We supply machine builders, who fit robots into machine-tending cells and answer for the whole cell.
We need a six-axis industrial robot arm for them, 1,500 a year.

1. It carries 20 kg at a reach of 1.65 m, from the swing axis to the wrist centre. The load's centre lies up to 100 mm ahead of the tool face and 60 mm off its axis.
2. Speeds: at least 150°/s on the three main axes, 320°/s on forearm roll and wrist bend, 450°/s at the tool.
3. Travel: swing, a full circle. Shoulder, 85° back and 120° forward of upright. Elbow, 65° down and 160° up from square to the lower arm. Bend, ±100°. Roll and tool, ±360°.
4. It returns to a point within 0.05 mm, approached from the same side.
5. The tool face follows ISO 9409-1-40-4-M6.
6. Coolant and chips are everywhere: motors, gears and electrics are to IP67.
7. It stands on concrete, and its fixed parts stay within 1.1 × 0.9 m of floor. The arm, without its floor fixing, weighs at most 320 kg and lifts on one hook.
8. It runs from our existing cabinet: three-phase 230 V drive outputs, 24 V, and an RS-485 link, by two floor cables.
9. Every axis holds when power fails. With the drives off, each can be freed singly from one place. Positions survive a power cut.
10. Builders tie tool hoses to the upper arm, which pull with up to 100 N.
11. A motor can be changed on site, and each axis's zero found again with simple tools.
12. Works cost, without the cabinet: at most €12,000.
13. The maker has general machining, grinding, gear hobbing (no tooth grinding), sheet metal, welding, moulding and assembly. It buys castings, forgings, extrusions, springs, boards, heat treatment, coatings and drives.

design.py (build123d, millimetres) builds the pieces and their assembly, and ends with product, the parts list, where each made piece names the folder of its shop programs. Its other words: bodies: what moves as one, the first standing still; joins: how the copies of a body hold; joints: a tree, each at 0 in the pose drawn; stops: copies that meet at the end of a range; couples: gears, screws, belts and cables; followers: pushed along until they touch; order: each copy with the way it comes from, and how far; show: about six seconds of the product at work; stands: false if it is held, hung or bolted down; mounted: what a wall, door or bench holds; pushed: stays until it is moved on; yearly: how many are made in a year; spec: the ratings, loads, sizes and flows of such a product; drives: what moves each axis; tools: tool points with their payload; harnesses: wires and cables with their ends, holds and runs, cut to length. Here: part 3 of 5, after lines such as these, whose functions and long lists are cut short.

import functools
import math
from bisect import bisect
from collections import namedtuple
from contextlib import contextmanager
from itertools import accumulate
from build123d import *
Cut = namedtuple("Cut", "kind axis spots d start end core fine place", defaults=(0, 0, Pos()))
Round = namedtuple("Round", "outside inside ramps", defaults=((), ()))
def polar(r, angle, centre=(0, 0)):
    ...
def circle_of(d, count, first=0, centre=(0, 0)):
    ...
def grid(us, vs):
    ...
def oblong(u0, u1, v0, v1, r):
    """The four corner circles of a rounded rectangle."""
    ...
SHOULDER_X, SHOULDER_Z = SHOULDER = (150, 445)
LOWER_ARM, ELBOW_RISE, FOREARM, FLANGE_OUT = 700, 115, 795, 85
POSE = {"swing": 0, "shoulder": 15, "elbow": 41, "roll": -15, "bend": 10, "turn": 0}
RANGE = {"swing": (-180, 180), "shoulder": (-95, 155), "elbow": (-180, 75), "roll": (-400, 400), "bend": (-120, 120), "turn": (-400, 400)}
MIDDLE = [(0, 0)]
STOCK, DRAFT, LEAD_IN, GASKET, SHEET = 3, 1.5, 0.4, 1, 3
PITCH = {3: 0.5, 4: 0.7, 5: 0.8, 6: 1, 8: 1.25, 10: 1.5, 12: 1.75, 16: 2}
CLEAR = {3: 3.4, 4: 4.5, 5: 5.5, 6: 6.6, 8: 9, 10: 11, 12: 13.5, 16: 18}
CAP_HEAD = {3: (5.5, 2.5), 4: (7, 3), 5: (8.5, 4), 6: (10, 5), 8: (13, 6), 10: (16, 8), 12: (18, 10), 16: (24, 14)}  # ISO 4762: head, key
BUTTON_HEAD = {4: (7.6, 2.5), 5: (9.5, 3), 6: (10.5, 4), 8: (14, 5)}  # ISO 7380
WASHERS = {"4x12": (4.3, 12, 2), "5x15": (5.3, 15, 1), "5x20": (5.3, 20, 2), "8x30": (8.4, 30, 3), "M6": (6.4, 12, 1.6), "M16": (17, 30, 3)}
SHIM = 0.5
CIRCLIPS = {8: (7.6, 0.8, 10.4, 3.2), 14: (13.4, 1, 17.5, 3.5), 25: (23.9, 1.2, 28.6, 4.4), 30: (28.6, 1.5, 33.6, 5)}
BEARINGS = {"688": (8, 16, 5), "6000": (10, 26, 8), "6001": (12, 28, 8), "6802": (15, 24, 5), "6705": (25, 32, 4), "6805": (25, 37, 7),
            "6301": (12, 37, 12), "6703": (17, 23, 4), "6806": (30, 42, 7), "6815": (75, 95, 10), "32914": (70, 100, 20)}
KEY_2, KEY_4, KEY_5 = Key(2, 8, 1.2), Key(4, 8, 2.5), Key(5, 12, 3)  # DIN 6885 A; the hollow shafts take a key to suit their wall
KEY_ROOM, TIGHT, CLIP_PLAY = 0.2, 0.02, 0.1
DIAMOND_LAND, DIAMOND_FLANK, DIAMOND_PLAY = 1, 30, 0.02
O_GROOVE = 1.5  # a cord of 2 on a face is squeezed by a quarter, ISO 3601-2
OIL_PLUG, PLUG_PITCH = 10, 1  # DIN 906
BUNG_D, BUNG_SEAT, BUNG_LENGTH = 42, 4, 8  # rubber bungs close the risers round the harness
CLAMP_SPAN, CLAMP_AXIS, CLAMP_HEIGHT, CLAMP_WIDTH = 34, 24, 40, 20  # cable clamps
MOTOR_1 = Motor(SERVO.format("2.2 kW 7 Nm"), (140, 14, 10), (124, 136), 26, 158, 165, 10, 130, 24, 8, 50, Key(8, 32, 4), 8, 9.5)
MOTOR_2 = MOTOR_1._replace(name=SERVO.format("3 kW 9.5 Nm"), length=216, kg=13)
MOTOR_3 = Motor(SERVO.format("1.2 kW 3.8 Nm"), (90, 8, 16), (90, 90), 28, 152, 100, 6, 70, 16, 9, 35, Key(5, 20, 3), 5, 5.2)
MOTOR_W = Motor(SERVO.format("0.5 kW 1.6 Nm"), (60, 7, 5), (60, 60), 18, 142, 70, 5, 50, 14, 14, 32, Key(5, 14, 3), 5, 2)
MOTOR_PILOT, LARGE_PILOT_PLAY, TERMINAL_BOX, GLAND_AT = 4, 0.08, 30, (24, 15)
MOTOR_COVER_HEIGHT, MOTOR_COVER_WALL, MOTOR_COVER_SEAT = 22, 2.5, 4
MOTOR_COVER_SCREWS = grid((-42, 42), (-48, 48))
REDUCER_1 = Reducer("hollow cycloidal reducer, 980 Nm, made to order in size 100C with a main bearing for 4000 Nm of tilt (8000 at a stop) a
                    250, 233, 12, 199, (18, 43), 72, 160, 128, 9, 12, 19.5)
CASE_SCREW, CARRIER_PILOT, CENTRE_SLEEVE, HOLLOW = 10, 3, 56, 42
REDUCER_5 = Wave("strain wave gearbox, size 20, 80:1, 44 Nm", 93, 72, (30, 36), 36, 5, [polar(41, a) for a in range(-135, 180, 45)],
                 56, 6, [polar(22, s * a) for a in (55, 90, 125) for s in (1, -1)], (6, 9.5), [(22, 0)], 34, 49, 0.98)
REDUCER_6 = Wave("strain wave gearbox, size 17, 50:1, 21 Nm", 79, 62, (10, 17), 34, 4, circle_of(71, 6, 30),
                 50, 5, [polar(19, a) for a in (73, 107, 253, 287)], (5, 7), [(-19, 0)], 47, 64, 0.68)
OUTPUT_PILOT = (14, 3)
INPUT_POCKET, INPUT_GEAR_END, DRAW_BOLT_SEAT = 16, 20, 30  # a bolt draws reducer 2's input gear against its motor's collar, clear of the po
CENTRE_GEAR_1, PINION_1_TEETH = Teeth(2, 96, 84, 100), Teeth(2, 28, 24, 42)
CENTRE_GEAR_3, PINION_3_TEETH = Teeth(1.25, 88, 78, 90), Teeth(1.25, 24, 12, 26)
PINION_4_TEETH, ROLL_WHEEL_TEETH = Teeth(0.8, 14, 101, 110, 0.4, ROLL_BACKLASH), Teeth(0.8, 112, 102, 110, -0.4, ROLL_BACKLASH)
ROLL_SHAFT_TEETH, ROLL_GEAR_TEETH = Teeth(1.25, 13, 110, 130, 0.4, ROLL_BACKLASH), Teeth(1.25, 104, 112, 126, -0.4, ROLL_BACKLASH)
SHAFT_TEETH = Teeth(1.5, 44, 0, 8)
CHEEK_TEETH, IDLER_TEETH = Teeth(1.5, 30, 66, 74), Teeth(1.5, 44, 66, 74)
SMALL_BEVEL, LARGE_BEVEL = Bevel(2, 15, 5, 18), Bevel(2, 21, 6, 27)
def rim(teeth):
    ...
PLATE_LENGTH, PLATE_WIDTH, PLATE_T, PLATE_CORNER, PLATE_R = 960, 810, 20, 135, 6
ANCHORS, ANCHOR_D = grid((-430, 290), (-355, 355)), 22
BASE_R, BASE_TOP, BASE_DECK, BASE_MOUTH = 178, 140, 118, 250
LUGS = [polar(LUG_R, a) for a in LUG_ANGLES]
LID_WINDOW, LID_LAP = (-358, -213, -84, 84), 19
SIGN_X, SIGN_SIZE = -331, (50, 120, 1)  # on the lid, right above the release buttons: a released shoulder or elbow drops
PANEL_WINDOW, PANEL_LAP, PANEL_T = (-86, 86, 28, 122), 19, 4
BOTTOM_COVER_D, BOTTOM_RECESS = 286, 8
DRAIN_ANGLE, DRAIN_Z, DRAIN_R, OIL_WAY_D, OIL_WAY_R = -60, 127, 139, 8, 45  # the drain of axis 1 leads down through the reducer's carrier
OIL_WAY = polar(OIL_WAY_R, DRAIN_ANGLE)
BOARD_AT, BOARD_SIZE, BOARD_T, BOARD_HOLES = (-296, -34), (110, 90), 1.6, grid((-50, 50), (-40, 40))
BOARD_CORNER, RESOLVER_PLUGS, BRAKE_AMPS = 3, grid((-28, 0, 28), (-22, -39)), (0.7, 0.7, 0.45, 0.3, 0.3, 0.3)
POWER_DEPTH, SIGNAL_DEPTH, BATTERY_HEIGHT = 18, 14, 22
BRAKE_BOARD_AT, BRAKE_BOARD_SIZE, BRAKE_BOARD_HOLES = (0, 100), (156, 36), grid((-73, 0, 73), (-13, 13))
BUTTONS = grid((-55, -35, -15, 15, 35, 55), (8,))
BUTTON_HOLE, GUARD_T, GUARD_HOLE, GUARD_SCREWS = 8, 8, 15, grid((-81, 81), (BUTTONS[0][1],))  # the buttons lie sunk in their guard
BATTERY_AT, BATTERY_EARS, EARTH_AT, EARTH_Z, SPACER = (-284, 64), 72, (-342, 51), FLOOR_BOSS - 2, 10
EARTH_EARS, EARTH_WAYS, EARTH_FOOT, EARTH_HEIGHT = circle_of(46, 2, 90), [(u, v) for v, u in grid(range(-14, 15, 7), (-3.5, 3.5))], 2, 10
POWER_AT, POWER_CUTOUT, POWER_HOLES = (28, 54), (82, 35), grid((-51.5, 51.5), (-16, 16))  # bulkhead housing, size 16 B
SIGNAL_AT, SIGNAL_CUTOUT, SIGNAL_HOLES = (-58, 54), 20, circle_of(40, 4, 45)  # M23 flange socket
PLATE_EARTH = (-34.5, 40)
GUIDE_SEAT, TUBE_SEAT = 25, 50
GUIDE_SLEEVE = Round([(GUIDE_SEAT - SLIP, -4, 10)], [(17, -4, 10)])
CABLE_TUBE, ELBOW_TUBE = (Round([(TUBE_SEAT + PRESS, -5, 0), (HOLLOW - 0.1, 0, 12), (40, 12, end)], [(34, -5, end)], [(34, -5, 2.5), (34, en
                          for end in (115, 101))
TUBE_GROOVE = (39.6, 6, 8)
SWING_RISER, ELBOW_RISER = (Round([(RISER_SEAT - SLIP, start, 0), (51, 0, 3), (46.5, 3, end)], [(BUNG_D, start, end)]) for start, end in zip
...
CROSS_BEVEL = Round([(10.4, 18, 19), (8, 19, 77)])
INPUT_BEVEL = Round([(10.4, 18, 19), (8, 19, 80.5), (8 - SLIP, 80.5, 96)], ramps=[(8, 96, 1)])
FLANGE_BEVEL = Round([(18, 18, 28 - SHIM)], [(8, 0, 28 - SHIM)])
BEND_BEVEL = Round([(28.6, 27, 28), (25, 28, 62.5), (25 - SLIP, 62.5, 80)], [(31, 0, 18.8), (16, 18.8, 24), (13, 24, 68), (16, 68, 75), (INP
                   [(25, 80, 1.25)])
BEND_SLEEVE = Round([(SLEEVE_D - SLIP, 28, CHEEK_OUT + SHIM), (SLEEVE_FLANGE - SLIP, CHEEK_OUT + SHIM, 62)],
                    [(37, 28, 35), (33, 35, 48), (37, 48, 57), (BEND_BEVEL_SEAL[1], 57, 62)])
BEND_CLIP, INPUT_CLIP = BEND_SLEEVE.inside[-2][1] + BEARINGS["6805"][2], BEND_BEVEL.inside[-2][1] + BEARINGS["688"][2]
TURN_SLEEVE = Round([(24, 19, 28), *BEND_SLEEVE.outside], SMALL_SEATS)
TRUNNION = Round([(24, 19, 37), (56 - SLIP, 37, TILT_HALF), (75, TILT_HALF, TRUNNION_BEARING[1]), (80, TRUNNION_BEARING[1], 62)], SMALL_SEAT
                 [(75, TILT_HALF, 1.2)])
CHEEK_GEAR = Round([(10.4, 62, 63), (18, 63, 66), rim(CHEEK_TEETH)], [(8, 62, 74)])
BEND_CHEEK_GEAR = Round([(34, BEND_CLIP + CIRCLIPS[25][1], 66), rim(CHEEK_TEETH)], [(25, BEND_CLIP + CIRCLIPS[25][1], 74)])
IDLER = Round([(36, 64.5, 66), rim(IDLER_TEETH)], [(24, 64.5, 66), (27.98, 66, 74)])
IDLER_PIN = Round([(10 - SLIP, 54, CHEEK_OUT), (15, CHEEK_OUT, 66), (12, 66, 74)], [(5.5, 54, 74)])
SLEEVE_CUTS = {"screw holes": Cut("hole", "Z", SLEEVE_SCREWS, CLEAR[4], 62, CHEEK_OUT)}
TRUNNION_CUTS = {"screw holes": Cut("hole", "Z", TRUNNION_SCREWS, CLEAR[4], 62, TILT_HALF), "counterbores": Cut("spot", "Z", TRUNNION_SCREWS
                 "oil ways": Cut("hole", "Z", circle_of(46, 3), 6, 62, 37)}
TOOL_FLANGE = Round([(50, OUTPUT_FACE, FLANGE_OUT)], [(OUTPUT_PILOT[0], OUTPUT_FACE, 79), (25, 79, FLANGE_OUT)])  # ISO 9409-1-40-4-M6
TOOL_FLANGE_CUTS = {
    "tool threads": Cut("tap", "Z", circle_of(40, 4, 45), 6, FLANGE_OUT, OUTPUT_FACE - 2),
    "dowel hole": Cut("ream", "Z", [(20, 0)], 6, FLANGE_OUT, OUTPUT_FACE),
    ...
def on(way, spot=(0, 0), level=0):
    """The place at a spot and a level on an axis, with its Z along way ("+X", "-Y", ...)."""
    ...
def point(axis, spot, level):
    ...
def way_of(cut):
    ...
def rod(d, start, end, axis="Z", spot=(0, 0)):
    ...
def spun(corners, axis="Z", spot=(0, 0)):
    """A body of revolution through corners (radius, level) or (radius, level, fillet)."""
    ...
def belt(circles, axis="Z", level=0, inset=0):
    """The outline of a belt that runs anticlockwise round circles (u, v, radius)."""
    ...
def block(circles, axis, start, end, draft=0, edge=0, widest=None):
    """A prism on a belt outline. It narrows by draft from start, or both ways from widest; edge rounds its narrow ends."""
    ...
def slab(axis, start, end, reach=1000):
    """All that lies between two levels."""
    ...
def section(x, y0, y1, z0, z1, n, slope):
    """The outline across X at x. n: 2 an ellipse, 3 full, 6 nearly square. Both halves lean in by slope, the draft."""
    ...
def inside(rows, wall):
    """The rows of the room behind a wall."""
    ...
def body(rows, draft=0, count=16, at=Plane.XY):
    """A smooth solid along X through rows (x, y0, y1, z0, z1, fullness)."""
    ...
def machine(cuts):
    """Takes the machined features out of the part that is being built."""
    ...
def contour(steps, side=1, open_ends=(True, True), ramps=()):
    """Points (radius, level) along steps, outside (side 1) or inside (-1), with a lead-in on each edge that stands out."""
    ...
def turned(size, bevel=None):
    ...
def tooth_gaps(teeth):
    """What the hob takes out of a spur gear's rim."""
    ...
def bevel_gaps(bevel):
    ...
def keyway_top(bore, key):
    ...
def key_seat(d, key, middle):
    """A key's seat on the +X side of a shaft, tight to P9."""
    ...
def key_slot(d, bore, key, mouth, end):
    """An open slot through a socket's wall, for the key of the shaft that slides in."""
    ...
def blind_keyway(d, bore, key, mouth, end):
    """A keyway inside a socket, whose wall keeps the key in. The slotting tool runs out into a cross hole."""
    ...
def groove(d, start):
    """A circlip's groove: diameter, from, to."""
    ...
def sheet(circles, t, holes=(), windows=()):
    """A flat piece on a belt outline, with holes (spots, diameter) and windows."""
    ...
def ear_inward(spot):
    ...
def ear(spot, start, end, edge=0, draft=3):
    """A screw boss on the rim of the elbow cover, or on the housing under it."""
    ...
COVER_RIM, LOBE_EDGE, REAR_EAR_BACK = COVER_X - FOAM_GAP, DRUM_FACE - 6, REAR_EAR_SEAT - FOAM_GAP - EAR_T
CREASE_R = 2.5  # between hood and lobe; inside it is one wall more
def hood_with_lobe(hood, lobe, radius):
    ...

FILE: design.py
def elbow_cover_room(wall):
    hood, lobe = (body(inside(rows, wall)) & slab("X", rows[0][0] + wall, 300) for rows in (HOOD_BACK, LOBE_BACK))
    return hood_with_lobe(hood, lobe, CREASE_R + wall)


@functools.cache
def elbow_cover_forms():
    """The elbow cover's outside, the room in it, and the notch for the housing's drum."""
    skin, behind = hood_with_lobe(body(HOOD_BACK), body(LOBE_BACK), CREASE_R), slab("X", -300, COVER_RIM)
    notch = block([(x, z, r + FOAM_GAP) for x, z, r in DRUM], "Y", DRUM_FACE + 10, -200)
    notch = notch.split(Plane((-130, DRUM_FACE + FOAM_GAP - 0.6, 0), z_dir=(-0.01, 1, 0)), Keep.BOTTOM)
    ears = [*(ear(s, COVER_RIM, COVER_RIM - EAR_T) for s in COVER_EARS), ear(REAR_EAR, REAR_EAR_BACK, COVER_RIM, draft=-1)]
    return (skin & behind) + ears + ear_gussets(max(COVER_EARS)), elbow_cover_room(COVER_WALL), notch


def ear_gussets(spot):
    """Two ribs that run back from an ear and die out in the cover's side."""
    frame = Plane(point("X", spot, COVER_RIM), x_dir=(0, *tuple(ear_inward(spot))[:2]), z_dir=(-1, 0, 0))
    return [frame * Solid.make_loft([belt(oblong(toe, 17, v - t / 2, v + t / 2, 0.4), "Z", level) for toe, t, level in ((1, 3.2, 0), (13, 1.2, GUSSET_LENGTH))], ruled=True)
            for v in (-GUSSET_SPAN / 2, GUSSET_SPAN / 2)]


def elbow_cover_pins():
    """The holes in the ears, and the drain notch."""
    return [*(rod(EAR_SLEEVE, COVER_RIM - EAR_T, COVER_RIM, "X", s) for s in COVER_EARS), rod(EAR_SLEEVE, REAR_EAR_BACK, REAR_EAR_SEAT, "X", REAR_EAR),
            block([(*COVER_DRAIN, 8)], "X", COVER_RIM, COVER_RIM - 4, 3)]


def make_elbow_cover():
    outside, room, notch = elbow_cover_forms()
    with BuildPart() as part:
        add(outside)
        add(notch, mode=Mode.SUBTRACT)
        add(room, mode=Mode.SUBTRACT)
        add(elbow_cover_pins(), mode=Mode.SUBTRACT)
    return part.part


def foam_bead():
    """The bead on the cover's edge round the drum, at its free height."""
    outside, _, notch = elbow_cover_forms()
    with BuildPart() as part:
        add(outside & notch)
        add(elbow_cover_room(BEAD_WIDTH), mode=Mode.SUBTRACT)
        add(block([(x, z, r - FOAM + FOAM_GAP) for x, z, r in DRUM], "Y", DRUM_FACE - FOAM + FOAM_GAP, -200), mode=Mode.SUBTRACT)
        add(rod(2 * EAR_BOSS, REAR_EAR_BACK, 0, "X", REAR_EAR), mode=Mode.SUBTRACT)
    return part.part


def make_elbow_gasket():
    """A strip under the cover's rim; its X and Y are the housing's Y and Z."""
    def outline(row, inset):
        x, y0, y1, z0, z1, n = row
        return Plane.YZ.to_local_coords(Face(section(0, y0 + inset, y1 - inset, z0 + inset, z1 - inset, n, 0)))
    with BuildPart() as part:
        add([Solid.extrude(outline(row, 0), (0, 0, FOAM)) for row in (HOOD_SEAM, LOBE_SEAM)])
        add([rod(2 * EAR_BOSS - 2, 0, FOAM, "Z", s) for s in COVER_EARS])
        add([Solid.extrude(outline(row, 7), (0, 0, FOAM)) for row in (HOOD_SEAM, LOBE_SEAM)], mode=Mode.SUBTRACT)
        add(block(oblong(-200, DRUM_FACE, -300, DRUM[3][1] + DRUM[3][2], 1), "Z", 0, FOAM), mode=Mode.SUBTRACT)
        add([rod(EAR_SLEEVE, 0, FOAM, "Z", s) for s in COVER_EARS], mode=Mode.SUBTRACT)
    return part.part


def screw_bay(spot, angle, r, start, end):
    """A bay for a screw's head, open toward the rim."""
    return block([(*spot, r), (*polar(25, angle, spot), r + 3)], "Z", start, end, -3)


@functools.cache
def wrist_cover_forms():
    outside, room = (Solid.make_loft([belt(CHEEK, "Z", h, inset) for h, inset in crown]) for crown in (CHEEK_CROWN, CHEEK_ROOM))
    bosses = [[(*s, 8.5)] for s in WRIST_COVER_CUTS["oil plugs"].spots]
    outside += block(TAIL_RIB, "Z", CHEEK_ROOM[-1][0], TAIL_RIB_TOP, 5, 1)
    return (outside + [block(boss, "Z", PLUG_BOSS, PLUG_FACE, 3) for boss in bosses] - [screw_bay(s[:2], s[2], 4.5, CHEEK_SEAT, 30) for s in CHEEK_SCREWS],
            room - [block(boss, "Z", 30, PLUG_BOSS, 3) for boss in bosses] - [screw_bay(s[:2], s[2], 6.8, -1, 30) for s in CHEEK_SCREWS])


def die_cast_cover(forms, spots, d, seat, cuts=None):
    with BuildPart() as part:
        add(forms[0])
        add(forms[1], mode=Mode.SUBTRACT)
        add(cover_pins(spots, d, seat), mode=Mode.SUBTRACT)
        machine(cuts or {})
    return part.part


def cover_pins(spots, d, seat):
    return [spun([(0, 0), (d / 2 + 0.25, 0), (d / 2, seat), (0, seat)], "Z", s) for s in spots]


def make_wrist_cover():
    return die_cast_cover(wrist_cover_forms(), CHEEK_SCREWS, CLEAR[4], CHEEK_SEAT, WRIST_COVER_CUTS)


def octagon(motor, r, inset=0):
    """The corner circles of a motor's body."""
    a, b, c = motor.body[0] / 2 - r, motor.body[1] / 2 - r, motor.corner - r * (2 - 2 ** 0.5)
    return [(u, v, r - inset) for u, v in ((a, c - b), (a, b - c), (a - c, b), (c - a, b), (-a, b - c), (-a, c - b), (c - a, -b), (a - c, -b))]


@functools.cache
def motor_cover_forms():
    wall, high = MOTOR_COVER_WALL, MOTOR_COVER_HEIGHT
    bays = [(s, math.degrees(math.atan2(math.copysign(1, s[1]), math.copysign(1, s[0])))) for s in MOTOR_COVER_SCREWS]
    return (block(octagon(MOTOR_1, 9), "Z", 0, high, 3, 5) - [screw_bay(s, a, 5.5, MOTOR_COVER_SEAT, 30) for s, a in bays],
            block(octagon(MOTOR_1, 9, wall), "Z", 0, high - wall, 3, 2.5) - [screw_bay(s, a, 5.3 + wall, -1, 30) for s, a in bays])


def make_motor_cover():
    return die_cast_cover(motor_cover_forms(), MOTOR_COVER_SCREWS, CLEAR[5], MOTOR_COVER_SEAT)


# ================================================================ turned pieces and gears
# What a round piece has beside its steps. keyway: a broached way for that key.
Features = namedtuple("Features", "size teeth bevel keyway grooves cuts", defaults=(None, None, None, (), {}))
CHEEK_KEY_AT, BEND_KEY_AT, INPUT_KEY_AT, WHEEL_KEY_AT, BEND_GEAR_KEY_AT, TURN_GEAR_KEY_AT = 69, 68.6, 87, 103, 96, 77
PINION_4_SCREW, BEND_GEAR_SCREW = Cut("jig", "X", [(0, 70)], 4, -12, -5), Cut("jig", "X", [(0, 14)], 5, -22, -13)
QUILL_GROOVE = groove(25, QUILL_SEAT[0] - SHIM - CIRCLIPS[25][1])
ROUND = {
    "guide_sleeve": Features(GUIDE_SLEEVE),
    "cable_tube": Features(CABLE_TUBE, grooves=[TUBE_GROOVE]),
    "elbow_tube": Features(ELBOW_TUBE, grooves=[TUBE_GROOVE]),
    "swing_riser": Features(SWING_RISER),
    "elbow_riser": Features(ELBOW_RISER),
    "seal_ring": Features(SEAL_RING),
    "stop_post": Features(STOP_POST),
    "stop_pin": Features(STOP_PIN, cuts={"eye": Cut("jig ream", "X", MIDDLE, PIVOT_D + 0.1, STOP_D / 2, -STOP_D / 2 - 1)}),
    "swing_pinion": Features(PINION_1, PINION_1_TEETH, keyway=MOTOR_1.key),
    "elbow_pinion": Features(PINION_3, PINION_3_TEETH, keyway=MOTOR_3.key),
    "roll_pinion": Features(PINION_4, PINION_4_TEETH, grooves=[(9.5, PINION_4_TEETH.start - 11, PINION_4_TEETH.start)],
                            cuts={"key slot": key_slot(PINION_4_HUB[0], MOTOR_W.shaft, MOTOR_W.key, 58, 75), "set screw": PINION_4_SCREW}),
    "bend_pinion": Features(BEND_PINION, BEND_PINION_TEETH, keyway=MOTOR_W.key, grooves=[QUILL_GROOVE]),
    "turn_pinion": Features(TURN_PINION, TURN_PINION_TEETH, keyway=MOTOR_W.key, grooves=[QUILL_GROOVE]),
    "roll_wheel": Features(ROLL_WHEEL, ROLL_WHEEL_TEETH, keyway=KEY_5),
    "roll_shaft": Features(ROLL_SHAFT, ROLL_SHAFT_TEETH, grooves=[groove(14, 95)], cuts={"key seat": key_seat(14, KEY_5, WHEEL_KEY_AT)}),
    "roll_gear": Features(ROLL_GEAR, ROLL_GEAR_TEETH, cuts=ROLL_GEAR_CUTS),
    "bend_gear": Features(BEND_GEAR, SHAFT_TEETH, keyway=KEY_4, cuts={"set screw": BEND_GEAR_SCREW}),
    "turn_gear": Features(TURN_GEAR, SHAFT_TEETH, keyway=KEY_4),
    "bend_shaft": Features(BEND_SHAFT, grooves=[groove(30, 129.5)],
                           cuts={"key seat": key_seat(30, KEY_4, BEND_GEAR_KEY_AT), **blind_keyway(32, 25, KEY_4, 620, 608)}),
    "turn_shaft": Features(TURN_SHAFT, cuts={"key seat": key_seat(14, KEY_4, TURN_GEAR_KEY_AT), **blind_keyway(17, 8, KEY_2, 602, 590),
                                             "end screw": Cut("jig", "Z", MIDDLE, 5, 70.5, 82)}),
    "cross_bevel": Features(CROSS_BEVEL, bevel=SMALL_BEVEL, grooves=[groove(8, 74)], cuts={"key seat": key_seat(8, KEY_2, CHEEK_KEY_AT)}),
    "input_bevel": Features(INPUT_BEVEL, bevel=SMALL_BEVEL, grooves=[groove(8, INPUT_CLIP)], cuts={"key seat": key_seat(8, KEY_2, INPUT_KEY_AT)}),
    "flange_bevel": Features(FLANGE_BEVEL, bevel=SMALL_BEVEL, keyway=KEY_2),
    "bend_bevel": Features(BEND_BEVEL, bevel=LARGE_BEVEL, grooves=[groove(25, BEND_CLIP), groove(25, 74)], cuts={"key seat": key_seat(25, KEY_4, BEND_KEY_AT)}),
    "bend_sleeve": Features(BEND_SLEEVE, cuts=SLEEVE_CUTS),
    "turn_sleeve": Features(TURN_SLEEVE, cuts=SLEEVE_CUTS),
    "trunnion": Features(TRUNNION, cuts=TRUNNION_CUTS),
    "cheek_gear": Features(CHEEK_GEAR, CHEEK_TEETH, keyway=KEY_2),
    "bend_cheek_gear": Features(BEND_CHEEK_GEAR, CHEEK_TEETH, keyway=KEY_4),
    "idler_gear": Features(IDLER, IDLER_TEETH),
    "idler_pin": Features(IDLER_PIN),
    "tool_flange": Features(TOOL_FLANGE, cuts=TOOL_FLANGE_CUTS),
}


def round_piece(name):
    size, teeth, bevel, keyway, grooves, cuts = ROUND[name]
    with BuildPart() as part:
        add(turned(size, bevel))
        for d, start, end in grooves:
            add(rod(d + 5, start, end) - rod(d, start, end), mode=Mode.SUBTRACT)
        if keyway:
            with BuildSketch():
                Rectangle(keyway_top(size.inside[-1][0], keyway), keyway.width, align=(Align.MIN, Align.CENTER))
            extrude(amount=200, both=True, mode=Mode.SUBTRACT)
        machine(cuts)
        if teeth or bevel:
            add(tooth_gaps(teeth) if teeth else bevel_gaps(bevel), mode=Mode.SUBTRACT)
    return part.part


def make_guide_sleeve():
    return round_piece("guide_sleeve")


def make_cable_tube():
    return round_piece("cable_tube")


def make_elbow_tube():
    return round_piece("elbow_tube")


def make_swing_riser():
    return round_piece("swing_riser")


def make_elbow_riser():
    return round_piece("elbow_riser")


def make_seal_ring():
    return round_piece("seal_ring")


def make_stop_post():
    return round_piece("stop_post")


def make_stop_pin():
    return round_piece("stop_pin")


def make_swing_pinion():
    return round_piece("swing_pinion")


def make_elbow_pinion():
    return round_piece("elbow_pinion")


def make_roll_pinion():
    return round_piece("roll_pinion")


def make_bend_pinion():
    return round_piece("bend_pinion")


def make_turn_pinion():
    return round_piece("turn_pinion")


def make_roll_wheel():
    return round_piece("roll_wheel")


def make_roll_shaft():
    return round_piece("roll_shaft")


def make_roll_gear():
    return round_piece("roll_gear")


def make_bend_gear():
    return round_piece("bend_gear")


def make_turn_gear():
    return round_piece("turn_gear")


def make_bend_shaft():
    return round_piece("bend_shaft")


def make_turn_shaft():
    return round_piece("turn_shaft")


def make_cross_bevel():
    return round_piece("cross_bevel")


def make_input_bevel():
    return round_piece("input_bevel")


def make_flange_bevel():
    return round_piece("flange_bevel")


def make_bend_bevel():
    return round_piece("bend_bevel")


def make_bend_sleeve():
    return round_piece("bend_sleeve")


def make_turn_sleeve():
    return round_piece("turn_sleeve")


def make_trunnion():
    return round_piece("trunnion")


def make_cheek_gear():
    return round_piece("cheek_gear")


def make_bend_cheek_gear():
    return round_piece("bend_cheek_gear")


def make_idler_gear():
    return round_piece("idler_gear")


def make_idler_pin():
    return round_piece("idler_pin")


def make_tool_flange():
    return round_piece("tool_flange")


# ================================================================ sheet pieces, gaskets and boards
PLATE_CUTS = {"bolt threads": Cut("jig", "Z", LUGS, 16, PLATE_T, -4.5), "levelling threads": Cut("jig", "Z", shifted(ANCHORS, (45, 0)), 8, PLATE_T, -3),
              "sleeve seats": Cut("seat", "Z", LUGS[1:], GUIDE_SEAT, PLATE_T, PLATE_T - 4, 14), "anchor holes": broken("mouth", "Z", ANCHORS, ANCHOR_D, PLATE_T, 1)}

def floor_plate_corners():
    x, y = PLATE_LENGTH / 2 - PLATE_R, PLATE_WIDTH / 2 - PLATE_R
    return [(-x, -y), (x, -y), (x, y - PLATE_CORNER), (x - PLATE_CORNER, y), (-x, y)]


def floor_plate_blank():
    return sheet([(*s, PLATE_R) for s in floor_plate_corners()], PLATE_T, [(ANCHORS, ANCHOR_D)])


def make_floor_plate():
    with BuildPart() as part:
        add(floor_plate_blank())
        chamfer(part.faces().sort_by(Axis.Z)[-1].outer_wire().edges(), LEAD_IN)
        machine(PLATE_CUTS)
    return part.part


def lapped(window, lap):
    return oblong(window[0] - lap, window[1] + lap, window[2] - lap, window[3] + lap, 10)


def make_bottom_cover():
    return sheet([(0, 0, BOTTOM_COVER_D / 2)], SHEET, [(BASE_CUTS["bottom screws"].spots, CLEAR[5])])


def make_bottom_gasket():
    return sheet([(0, 0, BOTTOM_COVER_D / 2)], GASKET, [(BASE_CUTS["bottom screws"].spots, CLEAR[5]), (MIDDLE, BASE_MOUTH)])


def make_base_lid():
    return sheet(lapped(LID_WINDOW, LID_LAP), SHEET, [(BASE_CUTS["lid screws"].spots, CLEAR[5])])


def make_lid_gasket():
    return sheet(lapped(LID_WINDOW, LID_LAP), GASKET, [(BASE_CUTS["lid screws"].spots, CLEAR[5])], [lapped(LID_WINDOW, 1)])


PANEL_CUTS = {"power socket": Cut("jig", "Z", shifted(POWER_HOLES, POWER_AT), 4, PANEL_T, -2),
              "signal socket": Cut("jig", "Z", shifted(SIGNAL_HOLES, SIGNAL_AT), 3, PANEL_T, -2),
              "board posts": Cut("jig", "Z", shifted(BRAKE_BOARD_HOLES, BRAKE_BOARD_AT), 3, PANEL_T, -2),
              "guard screws": Cut("jig", "Z", shifted(GUARD_SCREWS, BRAKE_BOARD_AT), 4, PANEL_T, -2),
              "earth screw": Cut("jig", "Z", [PLATE_EARTH], 4, PANEL_T, -2)}  # its seat is masked from the coat
GUARD_CUTS = {"screw holes": Cut("jig hole", "Z", GUARD_SCREWS, CLEAR[4], GUARD_T, 0)}


def connector_plate_blank():
    (u, v), (w, h) = POWER_AT, POWER_CUTOUT
    holes = [(BASE_CUTS["panel screws"].spots, CLEAR[5]), ([SIGNAL_AT], SIGNAL_CUTOUT), (shifted(BUTTONS, BRAKE_BOARD_AT), BUTTON_HOLE)]
    return sheet(lapped(PANEL_WINDOW, PANEL_LAP), PANEL_T, holes, [oblong(u - w / 2, u + w / 2, v - h / 2, v + h / 2, 2)])


def make_connector_plate():
    with BuildPart() as part:
        add(connector_plate_blank())
        machine(PANEL_CUTS)
    return part.part


def button_guard_blank():
    (left, middle), (right, _) = GUARD_SCREWS
    return sheet(oblong(left - 7, right + 7, middle - 13, middle + 13, 5), GUARD_T, [(BUTTONS, GUARD_HOLE)])


def make_button_guard():
    with BuildPart() as part:
        add(button_guard_blank())
        machine(GUARD_CUTS)
    return part.part


def make_preload_shim():
    return sheet([(0, 0, CONE_BORE / 2 - 0.1)], PRELOAD_SHIM, [([*ROLL_SCREWS, ROLL_DOWEL], CLEAR[6]), (MIDDLE, JOURNAL_BORE + 1.5)])


def make_clamp_ring():
    bore, outside, t = CLAMP_RING
    return sheet([(0, 0, outside / 2)], t, [(REDUCER_5.bolts, CLEAR[6]), (MIDDLE, bore)])


def make_sleeve_shim():
    return sheet([(0, 0, SLEEVE_FLANGE / 2 - 0.1)], SHIM, [(SLEEVE_SCREWS, CLEAR[4]), (MIDDLE, SLEEVE_D + 0.2)])


def make_panel_gasket():
    return sheet(lapped(PANEL_WINDOW, PANEL_LAP), GASKET, [(BASE_CUTS["panel screws"].spots, CLEAR[5])], [lapped(PANEL_WINDOW, 1)])


HUB_HOLES, MOTOR_GLAND = (ARM_CUTS["cover screws"].spots[:6], CLEAR[5]), 20
HUB_BUSH, HUB_BUSH_BORE = 50, 42  # it lets the harness pass with its plugs on, and turn freely


def make_elbow_hub_cover():
    return sheet([(0, 0, HUB_COVER_D / 2)], SHEET, [HUB_HOLES])


def make_shoulder_hub_cover():
    return sheet([(0, 0, HUB_COVER_D / 2)], SHEET, [HUB_HOLES, (MIDDLE, HUB_BUSH + 0.5)])


def make_hub_gasket():
    return sheet([(0, 0, HUB_COVER_D / 2)], GASKET, [HUB_HOLES, (MIDDLE, HUB_MOUTH)])


def make_motor_gasket():
    return sheet(octagon(MOTOR_1, 9), GASKET, [(MOTOR_COVER_SCREWS, CLEAR[5])], [terminal_room()])


def terminal_room():
    return octagon(MOTOR_1._replace(body=(112, 124), corner=39), 5)


def make_wrist_gasket():
    with BuildPart() as part:
        with BuildSketch():
            add(Face(belt(CHEEK)))
            add(Face(belt(CHEEK, inset=5)), mode=Mode.SUBTRACT)
            with Locations(*[s[:2] for s in CHEEK_SCREWS]):
                Circle(6.5)
                Circle(CLEAR[4] / 2, mode=Mode.SUBTRACT)
        extrude(amount=GASKET)
    return part.part


def bracket_cuts(size):
    return {"foot holes": Cut("jig hole", "Z", size.holes, CLEAR[6], size.t, 0), "foot threads": Cut("jig", "Z", size.taps, 5, size.t, -2),
            "upright holes": Cut("jig hole", "X", size.upright, CLEAR[5], 0, size.t)}


def bracket(size, eye=None):
    """An angle bracket: the foot lies along +X, the upright's outer face on X = 0, the bend's inner radius is one thickness."""
    t, half = size.t, size.width / 2
    with BuildPart() as part:
        with BuildSketch(Plane.XZ):
            with Locations((2 * t, 2 * t)):
                Circle(2 * t)
                Circle(t, mode=Mode.SUBTRACT)
            Rectangle(2 * t, 2 * t, align=Align.MIN, mode=Mode.INTERSECT)
            with Locations((0, 2 * t)):
                Rectangle(t, size.height - 2 * t, align=Align.MIN)
        extrude(amount=half, both=True)
        with BuildSketch():
            Polygon((2 * t, -half), *size.foot, (2 * t, half), align=None)
        extrude(amount=t)
        fillet(part.edges().filter_by(Axis.X).group_by(Axis.Z)[-1], BRACKET_CORNER)
        machine({name: cut for name, cut in bracket_cuts(size).items() if cut.spots})
        if eye:
            add(rod(DRESS_EYE, 0, t, "X", (0, eye)), mode=Mode.SUBTRACT)
    return part.part


BRACKET_CORNER = 5


def make_turret_bracket():
    return bracket(TURRET_BRACKET)


def make_elbow_bracket():
    return bracket(ELBOW_BRACKET)


def make_dress_tab():
    return bracket(DRESS_TAB, DRESS_EYE_Z)


def board(size, holes):
    return sheet(oblong(-size[0] / 2, size[0] / 2, -size[1] / 2, size[1] / 2, BOARD_CORNER), BOARD_T, [(holes, 3.2)])


def make_measurement_board():
    return board(BOARD_SIZE, BOARD_HOLES)


def make_brake_board():
    return board(BRAKE_BOARD_SIZE, BRAKE_BOARD_HOLES)


# ================================================================ bought parts, to their outside sizes
def made_of(solids, less=()):
    with BuildPart() as part:
        for solid in solids:
            add(solid)
        for solid in less:
            add(solid, mode=Mode.SUBTRACT)
    return part.part


def hexagon(across, start, end):
    return Solid.extrude(Face(Wire.make_polygon([(*s, start) for s in circle_of(across / math.cos(math.pi / 6), 6)])), (0, 0, end - start))


def box(x0, x1, y0, y1, z0, z1):
    return Solid.make_box(x1 - x0, y1 - y0, z1 - z0, Plane((x0, y0, z0)))


def ring(bore, outside, height, start=0):
    return made_of([rod(outside, start, start + height)], [rod(bore, start, start + height)])


def thread(d, spot, start, end, male=False, pitch=None, axis="Z"):
    return {"male": male, "d": d, "pitch": pitch or PITCH[d], "from": list(point(axis, spot, start)), "to": list(point(axis, spot, end))}


def shank(d, length):
    lead = min(0.12 * d, 0.6)
    return [(0, -length), (d / 2 - lead, -length), (d / 2, lead - length), (d / 2, 0)]


def cap_screw(d, length):
    head, key = CAP_HEAD[d]
    return made_of([spun([*shank(d, length), (head / 2, 0), (head / 2, 0.9 * d), (head / 2 - 0.1 * d, d), (0, d)])], [hexagon(key, 0.45 * d, d)])


def button_screw(d, length):
    (head, key), high = BUTTON_HEAD[d], 0.55 * d
    return made_of([spun([*shank(d, length), (head / 2, 0), (head / 2, 0.45 * high, 0.2 * d), (0.62 * key, high), (0, high)])], [hexagon(key, 0.35 * high, high)])


def set_screw(d, length):
    return made_of([spun([*shank(d, length), (0, 0)])], [hexagon(d / 2, -0.4 * length, 0)])


def diamond_pin(d, length, seat):
    """A round shank, and a head that is ground away to two lands on its Y."""
    with BuildPart() as part:
        add(turned(Round([(d, 0, seat), (d - DIAMOND_PLAY, seat, length)], ramps=[(d, length, LEAD_IN)])))
        with BuildSketch(Plane.XY.offset(seat)):
            slope = math.tan(math.radians(DIAMOND_FLANK))
            apex = (math.sqrt(d * d - DIAMOND_LAND ** 2) + DIAMOND_LAND / slope) / 2
            Circle(d)
            Polygon((apex * slope, 0), (0, apex), (-apex * slope, 0), (0, -apex), align=None, mode=Mode.SUBTRACT)
        extrude(amount=length - seat, mode=Mode.SUBTRACT)
    return part.part


def bearing_ring(name, outer):
    # The balls, or the cone of rollers that widens along Z, are drawn in one with the inner ring
    (bore, d, width), play = BEARINGS[name], 0.05 * outer
    r, balls = (bore + (0.32 if bore < 50 else 0.46) * (d - bore)) / 2 + play, min((d - bore) / 8, 0.06 * bore)
    race = [(r + rise * balls, k * width) for rise, k in ((0, 0), (0, 0.3), (1, 0.4), (1, 0.6), (0, 0.7), (0, 1))]
    if name == "32914":
        race = [(r - 3, 0), (r + 3, width)]
    return made_of([spun([*race, *(contour([(d, 0, width)]) if outer else contour([(bore, 0, width)], -1))[::-1]])])


def circlip(d):
    seat, t, outside, lug = CIRCLIPS[d]
    lugs = rod(seat + 2 * lug, 0, t) & box(0, outside, -d / 8 - lug, d / 8 + lug, 0, t)
    return made_of([rod(outside, 0, t), lugs], [rod(seat, 0, t), box(0, outside, -d / 8, d / 8, 0, t)])


def wave_washer():
    """Three waves, drawn 0.2 higher than the gap that they press on."""
    bore, outside, t = WAVE_WASHER
    rise = (WAVE_GAP + 0.2 - t) / 2
    rims = [Edge.make_spline([(*polar(d / 2, a), (WAVE_GAP + side * t) / 2 + rise * math.cos(math.radians(3 * a))) for a in range(0, 360, 15)], periodic=True,
                             parameters=list(range(25))) for d, side in ((bore, -1), (outside, -1), (outside, 1), (bore, 1))]
    return made_of([Solid(Shell([Face.make_surface_from_curves(a, b) for a, b in zip(rims, rims[1:] + rims[:1])]))])


def parallel_key(key):
    half = (key.length - key.width) / 2
    return made_of([block([(0, -half, key.width / 2), (0, half, key.width / 2)], "X", 0, key.width)])


def keyed(d, key, middle):
    return Pos(d / 2 - key.sunk, 0, middle)


def lip_seal(size):
    """Its lip points along +Z, toward the oil."""
    a, b, w = size[0] / 2, size[1] / 2 + 0.15, size[2]
    t = min((b - a) / 4, w / 4, 1.5)
    return made_of([spun([(a + t, 0), (b, 0), (b, w), (b - t, w), (b - t, t), (a + 1.7 * t, t), (a + 1.3 * t, 0.86 * w), (a, 0.8 * w), (a, 0.65 * w)])])


def o_ring(bore, cord):
    return made_of([Solid.make_torus((bore + cord) / 2, cord / 2)])


def o_groove(pilot, start):
    return ring(pilot + 2, pilot + 7.4, O_GROOVE, start)


def motor_room(motor):
    """The bore of a motor's case, and the levels of its front bearing, stator, brake, rear bearing, resolver and end."""
    bore, end = min(motor.body) - 12, motor.length - 4
    return bore, (2, motor.flange[1] + 8, end - 34 - bore // 4, end - 26, end - 16, end)


PLUGS = {"Mega-Fit 2x2": (13, 13.4, 11), "Micro-Fit 2x1": (7.2, 7.2, 6), "Micro-Fit 2x5": (16.2, 7.2, 6)}  # their sockets' rooms
ROUND_SOCKET = (12, 9)  # the threaded neck of an M12 socket, IEC 61076-2; its contacts are left out


def motor_sockets(motor):
    """Each socket's plug and mouth; all face +X. The large motors have 20 A contacts, and a plug of its own for the brake, in a sealed box.

    The small ones take screw-locked IP67 plugs (power: M-coded, 630 V), which are potted onto their wires.
    """
    if motor.shaft > 20:
        x, z, row = -34, GLAND_AT[1], (("motor", "Mega-Fit 2x2", 3), ("brake", "Micro-Fit 2x1", -13), ("resolver", "Micro-Fit 2x5", 22))
    else:
        x, z, row = -10, 11, (("motor", "M12 power 6", -10), ("resolver", "M12 12", 10))
    return {role: (plug, (x, y, motor.length + z)) for role, plug, y in row}


def motor_case(motor):
    (side, t, r), (bore, (front, stator, brake, _, _, _)) = motor.flange, motor_room(motor)
    return made_of([block(oblong(-side / 2, side / 2, -side / 2, side / 2, r), "Z", 0, t), rod(motor.pilot, -MOTOR_PILOT, 0),
                    block(octagon(motor, 9), "Z", t, brake, edge=1)],
                   [[rod(CLEAR[motor.screw], 0, t, "Z", s) for s in circle_of(motor.circle, 4, 45)], o_groove(motor.pilot, 0),
                    rod(motor.shaft + 6.1, -MOTOR_PILOT, front), rod(2 * motor.shaft + 6, front, stator), rod(bore, stator, brake)])


def motor_shield(motor):
    """The end shield over brake and resolver, with the sockets; on the large motors they lie in a terminal box."""
    (bore, (_, _, brake, rear, _, end)), top = motor_room(motor), motor.length
    boxed, sockets = motor.shaft > 20, [(*PLUGS.get(plug, ROUND_SOCKET), *mouth) for plug, mouth in motor_sockets(motor).values()]
    with BuildPart() as part:
        add(block(octagon(motor, 9), "Z", top + TERMINAL_BOX * boxed, brake, edge=1))
        if boxed:
            add(block(terminal_room(), "Z", top, top + TERMINAL_BOX), mode=Mode.SUBTRACT)
            add([rod(5, top + TERMINAL_BOX - 14, top + TERMINAL_BOX, "Z", s) for s in MOTOR_COVER_SCREWS], mode=Mode.SUBTRACT)
            add(rod(MOTOR_GLAND, 30, 70, "X", (GLAND_AT[0], top + GLAND_AT[1])), mode=Mode.SUBTRACT)
            add([box(x - 14, x, y - 10, y + 10, top, z + 8) for _, _, _, x, y, z in sockets])
            add([box(x - depth, x, y - w / 2, y + w / 2, z - h / 2, z + h / 2) for w, h, depth, x, y, z in sockets], mode=Mode.SUBTRACT)
        else:
            _, neck, x, _, z = sockets[0]
            add(block(oblong(-18, 18, top - 3, z + 8, 4), "X", x - neck - 8, x - neck))
            add([rod(d, x - neck, x, "X", (y, z)) for d, neck, x, y, z in sockets])
        add([rod(bore, brake, rear), rod(2 * motor.shaft + 6, rear, end)], mode=Mode.SUBTRACT)
    return part.part


def motor_threads(motor):
    top, wall = motor.length + TERMINAL_BOX, motor.body[0] / 2
    return [*(thread(5, s, top, top - 14) for s in MOTOR_COVER_SCREWS),
            thread(MOTOR_GLAND, (GLAND_AT[0], motor.length + GLAND_AT[1]), wall, wall - 16, pitch=1.5, axis="X")] if motor.shaft > 20 else []


def motor_rotor(motor):
    bore, (front, stator, brake, rear, resolver, end) = motor_room(motor)
    nose = 0.5 - motor.reach
    return made_of([rod(motor.shaft, nose, 0), rod(motor.shaft + 6, -motor.collar, end - 1), rod(0.58 * bore, stator + 6, brake - 10),
                    keyed(motor.shaft, motor.key, -(motor.collar + motor.reach) / 2) * parallel_key(motor.key)], [rod(motor.tip, nose, nose + 2.5 * motor.tip)])


def motor_inside(motor, part):
    bore, (front, stator, brake, rear, resolver, end) = motor_room(motor)
    shaft, seat = motor.shaft + 6, 2 * motor.shaft + 6
    return ring(*{"stator": (0.58 * bore + 1, bore, brake - 4 - stator, stator), "brake": (shaft + 0.5, bore, rear - brake, brake),
                  "resolver": (shaft + 0.6, seat, end - resolver, resolver), "bearing": (shaft + 0.05, seat, 10, 0)}[part])


def races(d, levels, play=0):
    """The rows of a reducer's main bearing, which hold its output in its case."""
    return [ring(d - 2, d + 6 + 2 * play, 5 + 2 * play, level - play) for level in levels]


def reducer_case(reducer):
    f0, f1 = reducer.flange
    holes = [rod(CLEAR[CASE_SCREW], f0, f1, "Z", s) for s in circle_of(reducer.circle, reducer.screws, 180 / reducer.screws)]
    steps = Round([(reducer.pilot, 6, f0), (reducer.d, f0, f1), (reducer.pilot - TIGHT, f1, reducer.length)], [(reducer.carrier + 0.1, 6, reducer.length)])
    return made_of([turned(steps)], [holes, o_groove(reducer.pilot, f1 - O_GROOVE), races(reducer.carrier, (14, reducer.length - 12), 0.05)])


def reducer_carrier(reducer):
    bore = [(HOLLOW, 0, 30), (CENTRE_SLEEVE + 6.1, 30, 38), (CENTRE_SLEEVE + 0.1, 38, reducer.length)] if "hollow" in reducer.name else [(HOLLOW + 1, INPUT_POCKET, reducer.length)]
    return made_of([turned(Round([(reducer.carrier - TIGHT, 0, reducer.length)], bore)), races(reducer.carrier, (14, reducer.length - 12))],
                   [[rod(reducer.bolt, 0, 24, "Z", s) for s in circle_of(reducer.bolt_circle, reducer.bolts)]
                    + [rod(OIL_WAY_D, 0, reducer.length, "Z", OIL_WAY)] * (reducer is REDUCER_1)])


def centre_gear(teeth):
    return made_of([turned(Round([(CENTRE_SLEEVE + 6, 30, 38), (CENTRE_SLEEVE, 38, teeth.start), rim(teeth)], [(HOLLOW, 30, teeth.end)]))], [tooth_gaps(teeth)])


def input_gear():
    top, key = MOTOR_2_Y - MOTOR_2.collar - SHOULDER_FACE, MOTOR_2.key
    floor = top - 44
    bore = [(CAP_HEAD[MOTOR_2.tip][0] + 2, INPUT_GEAR_END, DRAW_BOLT_SEAT), (CLEAR[MOTOR_2.tip], DRAW_BOLT_SEAT, floor), (MOTOR_2.shaft, floor, top)]
    return made_of([turned(Round([(HOLLOW, INPUT_GEAR_END, top)], bore))], [box(0, keyway_top(MOTOR_2.shaft, key), -key.width / 2, key.width / 2, floor, top)])


WAVE_BEARING = (12.05, 21, 5, 28)  # the input bearing of a strain wave unit: bore, outside, width, level
WAVE_KEY = 7  # from the input shaft's shoulder


def wave_case(wave):
    f0, f1 = wave.flange
    return made_of([rod(wave.pilot, 2, wave.length), rod(wave.d, f0, f1)],
                   [rod(wave.output + 0.1, 0, 14), rod(wave.output - 5, 14, 28), rod(WAVE_BEARING[1], 28, 40), races(wave.output, (6,), 0.05),
                    [rod(CLEAR[wave.screw], f0, f1, "Z", s) for s in wave.holes]])


def wave_output(wave):
    return made_of([rod(OUTPUT_PILOT[0], -OUTPUT_PILOT[1], 0), rod(wave.output, 0, 14), rod(wave.output - 5.5, 14, 27), races(wave.output, (6,))],
                   [rod(wave.output - 8, 14, 27), [rod(wave.bolt, 0, 12, "Z", s) for s in wave.bolts]
                    + [rod(wave.dowel[0] - TIGHT, 0, wave.dowel[1], "Z", s) for s in wave.dowels]])


def wave_generator(wave):
    end = [rod(4, wave.reach - 10, wave.reach)] if wave is REDUCER_6 else [ring(CIRCLIPS[8][0], 9, CIRCLIPS[8][1], wave.reach - 3)]
    return made_of([rod(wave.output - 8.1, 20, 27.9), rod(12, 27, wave.shoulder), rod(8, 27, wave.reach)],
                   [*end, keyed(8, KEY_2, wave.shoulder + WAVE_KEY) * parallel_key(KEY_2)])


def cable_clamp(d, tapped=False, spots=CLAMP_SCREWS):
    """Two halves, drawn as one. The inserts of a tapped clamp lie in its far half, so that the screws draw both together."""
    half = max(spots) + 6
    holes = [rod(CLEAR[5], 0, CLAMP_AXIS, "Z", (x, 0)) for x in spots]
    far_holes = [rod(5 if tapped else CLEAR[5], CLAMP_AXIS, CLAMP_HEIGHT, "Z", (x, 0)) for x in spots]
    return made_of([block(oblong(-half, half, -CLAMP_WIDTH / 2, CLAMP_WIDTH / 2, 3), "Z", 0, CLAMP_HEIGHT)],
                   [rod(d, -CLAMP_WIDTH, CLAMP_WIDTH, "Y", (0, CLAMP_AXIS)), holes, far_holes])


def gland(size, d):
    return made_of([rod(size, -9, 0), hexagon(size + 4, 0, 5), rod(size, 5, 9), hexagon(size + 4, 9, 17),
                    spun([(0, 17), (size / 2 + 1.5, 17), (size / 2 + 1.5, 24, 5), (0, 24)])], [rod(d, -9, 24)])


def hub_bush():
    r, bore = HUB_BUSH / 2, HUB_BUSH_BORE / 2
    return made_of([spun([(bore, -9, 2), (r, -9), (r, 0), (r + 5, 0), (r + 5, 7, 2), (bore, 7, 6)])])


def stud_buffer():
    return made_of([block([(0, 0, BUFFER_D / 2)], "Z", 0, BUFFER_LENGTH, edge=3), rod(BUFFER_STUD, -BUFFER_STUD, 0)])


def earth_block():
    return made_of([block([(*s, 7) for s in EARTH_EARS], "Z", 0, EARTH_FOOT), box(-7, 7, -17.5, 17.5, EARTH_FOOT, EARTH_HEIGHT)],
                   [[rod(CLEAR[5], 0, EARTH_FOOT, "Z", s) for s in EARTH_EARS]])


def bung(d):
    return ring(d, BUNG_D + 4, BUNG_LENGTH, -BUNG_SEAT)  # the riser squeezes its wall by 12 to 14 per cent


def oil_plug():
    return set_screw(OIL_PLUG, 8)  # its thread tapers 1 in 16, and seals


def grommet():
    r, t = DRESS_EYE / 2, DRESS_TAB.t
    return made_of([spun([(r - 3, -4), (r + 4, -4, 2), (r + 4, 0), (r, 0), (r, t), (r + 4, t), (r + 4, t + 4, 2), (r - 3, t + 4)])])


def button_boot():
    r = BUTTON_HOLE / 2
    return made_of([spun([(0, -4), (r + 2, -4, 3), (r + 2, 0), (r, 0), (r, PANEL_T), (r + 0.6, PANEL_T), (2, PANEL_T + 1.5), (2, PANEL_T + 4.5), (0, PANEL_T + 4.5)])])


def power_socket():
    w, h = POWER_CUTOUT[0] / 2 - 0.5, POWER_CUTOUT[1] / 2 - 0.5
    return made_of([block(oblong(-56.5, 56.5, -21.5, 21.5, 4), "Z", -4, 0), block(oblong(-46, 46, -20, 20, 5), "Z", -28, -4),
                    block(oblong(-w, w, -h, h, 2), "Z", 0, POWER_DEPTH), *(rod(7, -24, 24, "Y", (x, -14)) for x in (-22, 22))],
                   [block(oblong(-w, w, -h, h, 3), "Z", -28, -16), [rod(CLEAR[4], -4, 0, "Z", s) for s in POWER_HOLES],
                    [rod(3, -16, -8, "Z", s) for s in POWER_PINS]])


POWER_PINS = grid((22, 7), (-10, 0, 10)) + grid((-4, -11, -18, -25), (-10.5, -3.5, 3.5, 10.5))  # two modules of 40 A, two of 16 A
POWER_EARTH = (-35, 0)  # the frame's earth contact, which makes first and breaks last


def signal_socket():
    return made_of([block(oblong(-17.5, 17.5, -17.5, 17.5, 3), "Z", -3, 0), rod(23, -22, -3), rod(SIGNAL_CUTOUT - 0.4, 0, SIGNAL_DEPTH)],
                   [rod(19, -22, -8), [rod(CLEAR[3], -3, 0, "Z", s) for s in SIGNAL_HOLES]])


def battery():
    return made_of([block(oblong(-42, 42, -17, 17, 4), "Z", 0, 3), block(oblong(-29, 29, -17, 17, 4), "Z", 3, BATTERY_HEIGHT, edge=3)],
                   [[rod(CLEAR[4], 0, 3, "Z", s) for s in circle_of(BATTERY_EARS, 2)]])


def board_spacer():
    return made_of([hexagon(5.5, 0, SPACER), rod(3, -4, 0)], [rod(3, SPACER - 7, SPACER)])


def release_sign():
    length, width, t = SIGN_SIZE
    return sheet(oblong(-length / 2, length / 2, -width / 2, width / 2, 4), t)


# ================================================================ where each link stands
BASE = Pos(0, 0, PLATE_T) * Rot(0, 0, 180)
TURRET = BASE * Rot(0, 0, POSE["swing"])
ARM = TURRET * Pos(SHOULDER_X, 0, SHOULDER_Z) * Rot(0, POSE["shoulder"], 0)
HOUSING = ARM * Pos(0, 0, LOWER_ARM) * Rot(0, POSE["elbow"], 0) * Pos(0, 0, ELBOW_RISE)
FORE = HOUSING * Rot(POSE["roll"], 0, 0)
WRIST = FORE * Pos(FOREARM, 0, 0)
TILT = WRIST * Rot(0, POSE["bend"], 0)
TOOL = TILT * Rot(POSE["turn"], 0, 0) * on("+X")
FLIP = Rot(180, 0, 0)

# ================================================================ copies, bodies, joints and the order of assembly
PLACES, BODIES, JOINS, JOINTS, COUPLES, BENCH = {}, {"base": []}, [], [], [], [[]]


def up(place, z):
    return place * Pos(0, 0, z)


def at(place, *spot):
    return [round(v, 3) for v in (place * Pos(*spot)).position]


def toward(place, x=0, y=0, z=0):
    return [round(v, 6) for v in ((place * Pos(x, y, z)).position - place.position).normalized()]


def fit(piece, link, *places):
    """Names the copies of a piece, and gives them to a body."""
    names = [f"{piece}-{len(PLACES.setdefault(piece, [])) + k + 1}" for k in range(len(places))]
    PLACES[piece] += places
    BODIES.setdefault(link, []).extend(names)
    return names


def step(names, place, way=1, travel=60, **more):
    """A step of the order: the copies come from the +Z or -Z side of a place."""
    BENCH[-1].append({"put": names, **(more or {"from": toward(place, z=way), "travel": travel} if BENCH[-1] else {})})
    return names[0]


def put(piece, link, *places, way=1, travel=60, **more):
    return step(fit(piece, link, *places), places[0], way, travel, **more)


@contextmanager
def group(name, place, way=1, travel=120, **more):
    """What is built aside and then fitted as one."""
    BENCH.append([])
    yield
    steps = BENCH.pop()
    BENCH[-1].append({"group": name, "steps": steps})
    step(["@" + name], place, way, travel, **more)


def screws(piece, link, frame, cut, grip, spots=None, travel=60):
    return put(piece, link, *(up(frame * cut.place * on(way_of(cut), s, cut.start), grip) for s in spots or cut.spots), travel=travel)


def screws_from_the_side(piece, link, axis, spots, lift):
    """Screws round an axis, under something that overhangs them."""
    for spot in spots:
        put(piece, link, axis * Pos(*spot), path=[[lift * v for v in toward(axis, z=1)], [200 * v for v in toward(axis, *spot)]])


def bearing(name, inner, outer, place, way=1, travel=70):
    names = fit(f"Bearing {name} outer ring", outer, place) + fit(f"Bearing {name} inner ring", inner, place)
    return step(names, place, way, travel)


def key_in(link, place, d, key, middle):
    seat = place * keyed(d, key, middle)
    return step(fit(f"Key {key.width}x{key.length}", link, seat), seat * on("+X"), travel=6)


def end_screw(link, place, washer, screw):
    put(f"Washer {washer}", link, place, travel=20)
    put(screw, link, up(place, WASHERS[washer][2]), travel=35)


def o_ring_on(piece, link, place, seat):
    """An O-ring, stretched over its shaft into a groove."""
    put(piece, link, up(place, (seat[1] + seat[2]) / 2), in_place="opened")


def pressed(piece, into, link, place, **more):
    JOINS.append([put(piece, link, place, **more), into, "press"])


def diamond_in(size, into, link, place, centre):
    """Presses a diamond pin in, with its relief toward the pilot or dowel that centres the piece."""
    x, y, _ = (place.inverse() * centre).position
    pressed(f"Diamond pin {size}", into, link, place * Rot(0, 0, math.degrees(math.atan2(y, x))))


def hinge(name, parent, link, place):
    joint = {"name": name, "type": "hinge", "on": parent, "moves": link, "at": at(place, 0, 0, 0), "axis": toward(place, z=1)}
    JOINTS.append(joint | ({"range": [end - POSE[name] for end in RANGE[name]]} if name in RANGE else {}))


CARRIED = {"bend rotor": "roll", "turn rotor": "roll", "turn input": "bend"}


def hinge_on_bearings(shaft, link, axis):
    """Gives the body of the shaft's bearings."""
    if shaft in CARRIED:
        hinge(f"{shaft} bearings", link, link := f"{shaft} bearings", axis)
    hinge(shaft, link, shaft, axis)
    return link


Gear, Fitted = namedtuple("Gear", "place count sense"), namedtuple("Fitted", "motor place shield stator rotor")


def meshed(mate, place, count):
    """A gear on a place's Z, turned so that its gaps meet the mate's teeth. sense: its turns for one turn of the train's first gear."""
    a, b = Plane(mate.place), Plane(place)
    crossing = abs(a.z_dir.dot(b.z_dir)) < 0.5
    to_b, to_a = (b.z_dir, a.z_dir) if crossing else (b.origin - a.origin, a.origin - b.origin)
    sign = math.copysign(1, a.z_dir.cross(to_b).dot(b.z_dir.cross(to_a)))
    angle_a, angle_b = (math.degrees(math.atan2(v.dot(p.y_dir), v.dot(p.x_dir))) for v, p in ((to_b, a), (to_a, b)))
    phase = 0.5 + sign * angle_a * mate.count / 360
    return Gear(place * Rot(0, 0, (angle_b - phase * 360 / count) % (360 / count)), count, sign * mate.sense * mate.count / count)


def couple(follower, driver, ratio, *between, **more):
    COUPLES.append({"follows": follower, "drive": driver, "ratio": ratio, "between": list(between), **more})


def motor_unit(name, motor, link, place, rotor):
    """A motor with its O-ring; the rotor is a body of its own."""
    turning, (front, _, _, rear, _, _) = f"{name} rotor", motor_room(motor)[1]
    kind, axis = MOTOR_KIND[name], up(rotor, front + 5) * FLIP
    bearings = hinge_on_bearings(turning, link, axis)
    names = [n for part in ("case", "shield", "stator", "brake", "resolver") for n in fit(f"{kind} motor {part}", link, place)]
    names += fit(f"{kind} motor bearing", bearings, up(place, front), up(place, rear)) + fit(f"{kind} motor rotor", turning, rotor)
    step(names, place)
    put(f"O-ring {motor.pilot + 2}x2", link, up(place, O_GROOVE / 2), way=-1)
    MOTORS[name] = Fitted(motor, place, names[1], names[2], names[-1])
    return turning


def motor_screws(motor, link, place, piece):
    put(piece, link, *(place * Pos(*s, motor.flange[1]) for s in circle_of(motor.circle, 4, 45)), travel=motor.length + 40)


def case_screws(reducer, link, frame, cut, piece):
    screws(piece, link, frame, cut, reducer.flange[1] - reducer.flange[0])


# Clamps and bungs are split, and close round the harness when it is laid; they are drawn whole and listed before it, as are the earth screws
def clamp_on(piece, link, place, screw="Screw M5x45"):
    name = put(piece, link, place, travel=25)
    put(screw, link, *(place * Pos(x, 0, CLAMP_HEIGHT) for x in CLAMP_SCREWS), travel=50)
    return {"by": name, "at": at(place, 0, 0, CLAMP_AXIS), "along": toward(place, y=1)}


def clamp_on_upright(piece, link, foot, size, way):
    """A clamp with inserts, screwed to a bracket from its open side."""
    place = foot * on("-X", (0, size.upright[0][1]))
    name = step(fit(piece, link, place), foot * on(way), travel=150)
    put("Screw M5x45", link, *(foot * on("+X", s, size.t) for s in size.upright))
    return {"by": name, "at": at(place, 0, 0, CLAMP_AXIS), "along": toward(place, y=1)}


def clamp_in_arm(holes, opening):
    """A clamp with inserts, put in at the opening above it and screwed on from outside."""
    z, way = holes.spots[0][1], 1 if holes.start > holes.end else -1
    seat = ARM * on(way_of(holes), (0, z), holes.end) * FLIP
    name = put("Tapped clamp", "lower arm", seat, path=[[(opening - z) * v for v in toward(ARM, z=1)], [80 * v for v in toward(ARM, y=way)]])
    screws("Screw M5x50", "lower arm", ARM, holes, 0)
    return {"by": name, "at": at(seat, 0, 0, CLAMP_AXIS), "along": toward(ARM, z=1)}


def gland_in(piece, link, place):
    return {"by": put(piece, link, place, travel=30), "at": at(place, 0, 0, 8), "along": toward(place, z=1)}


MOTORS, HOLDS = {}, {}
MOTOR_KIND = {"swing": "Swing", "shoulder": "Shoulder", "elbow": "Elbow", "roll": "Wrist", "bend": "Wrist", "turn": "Wrist"}
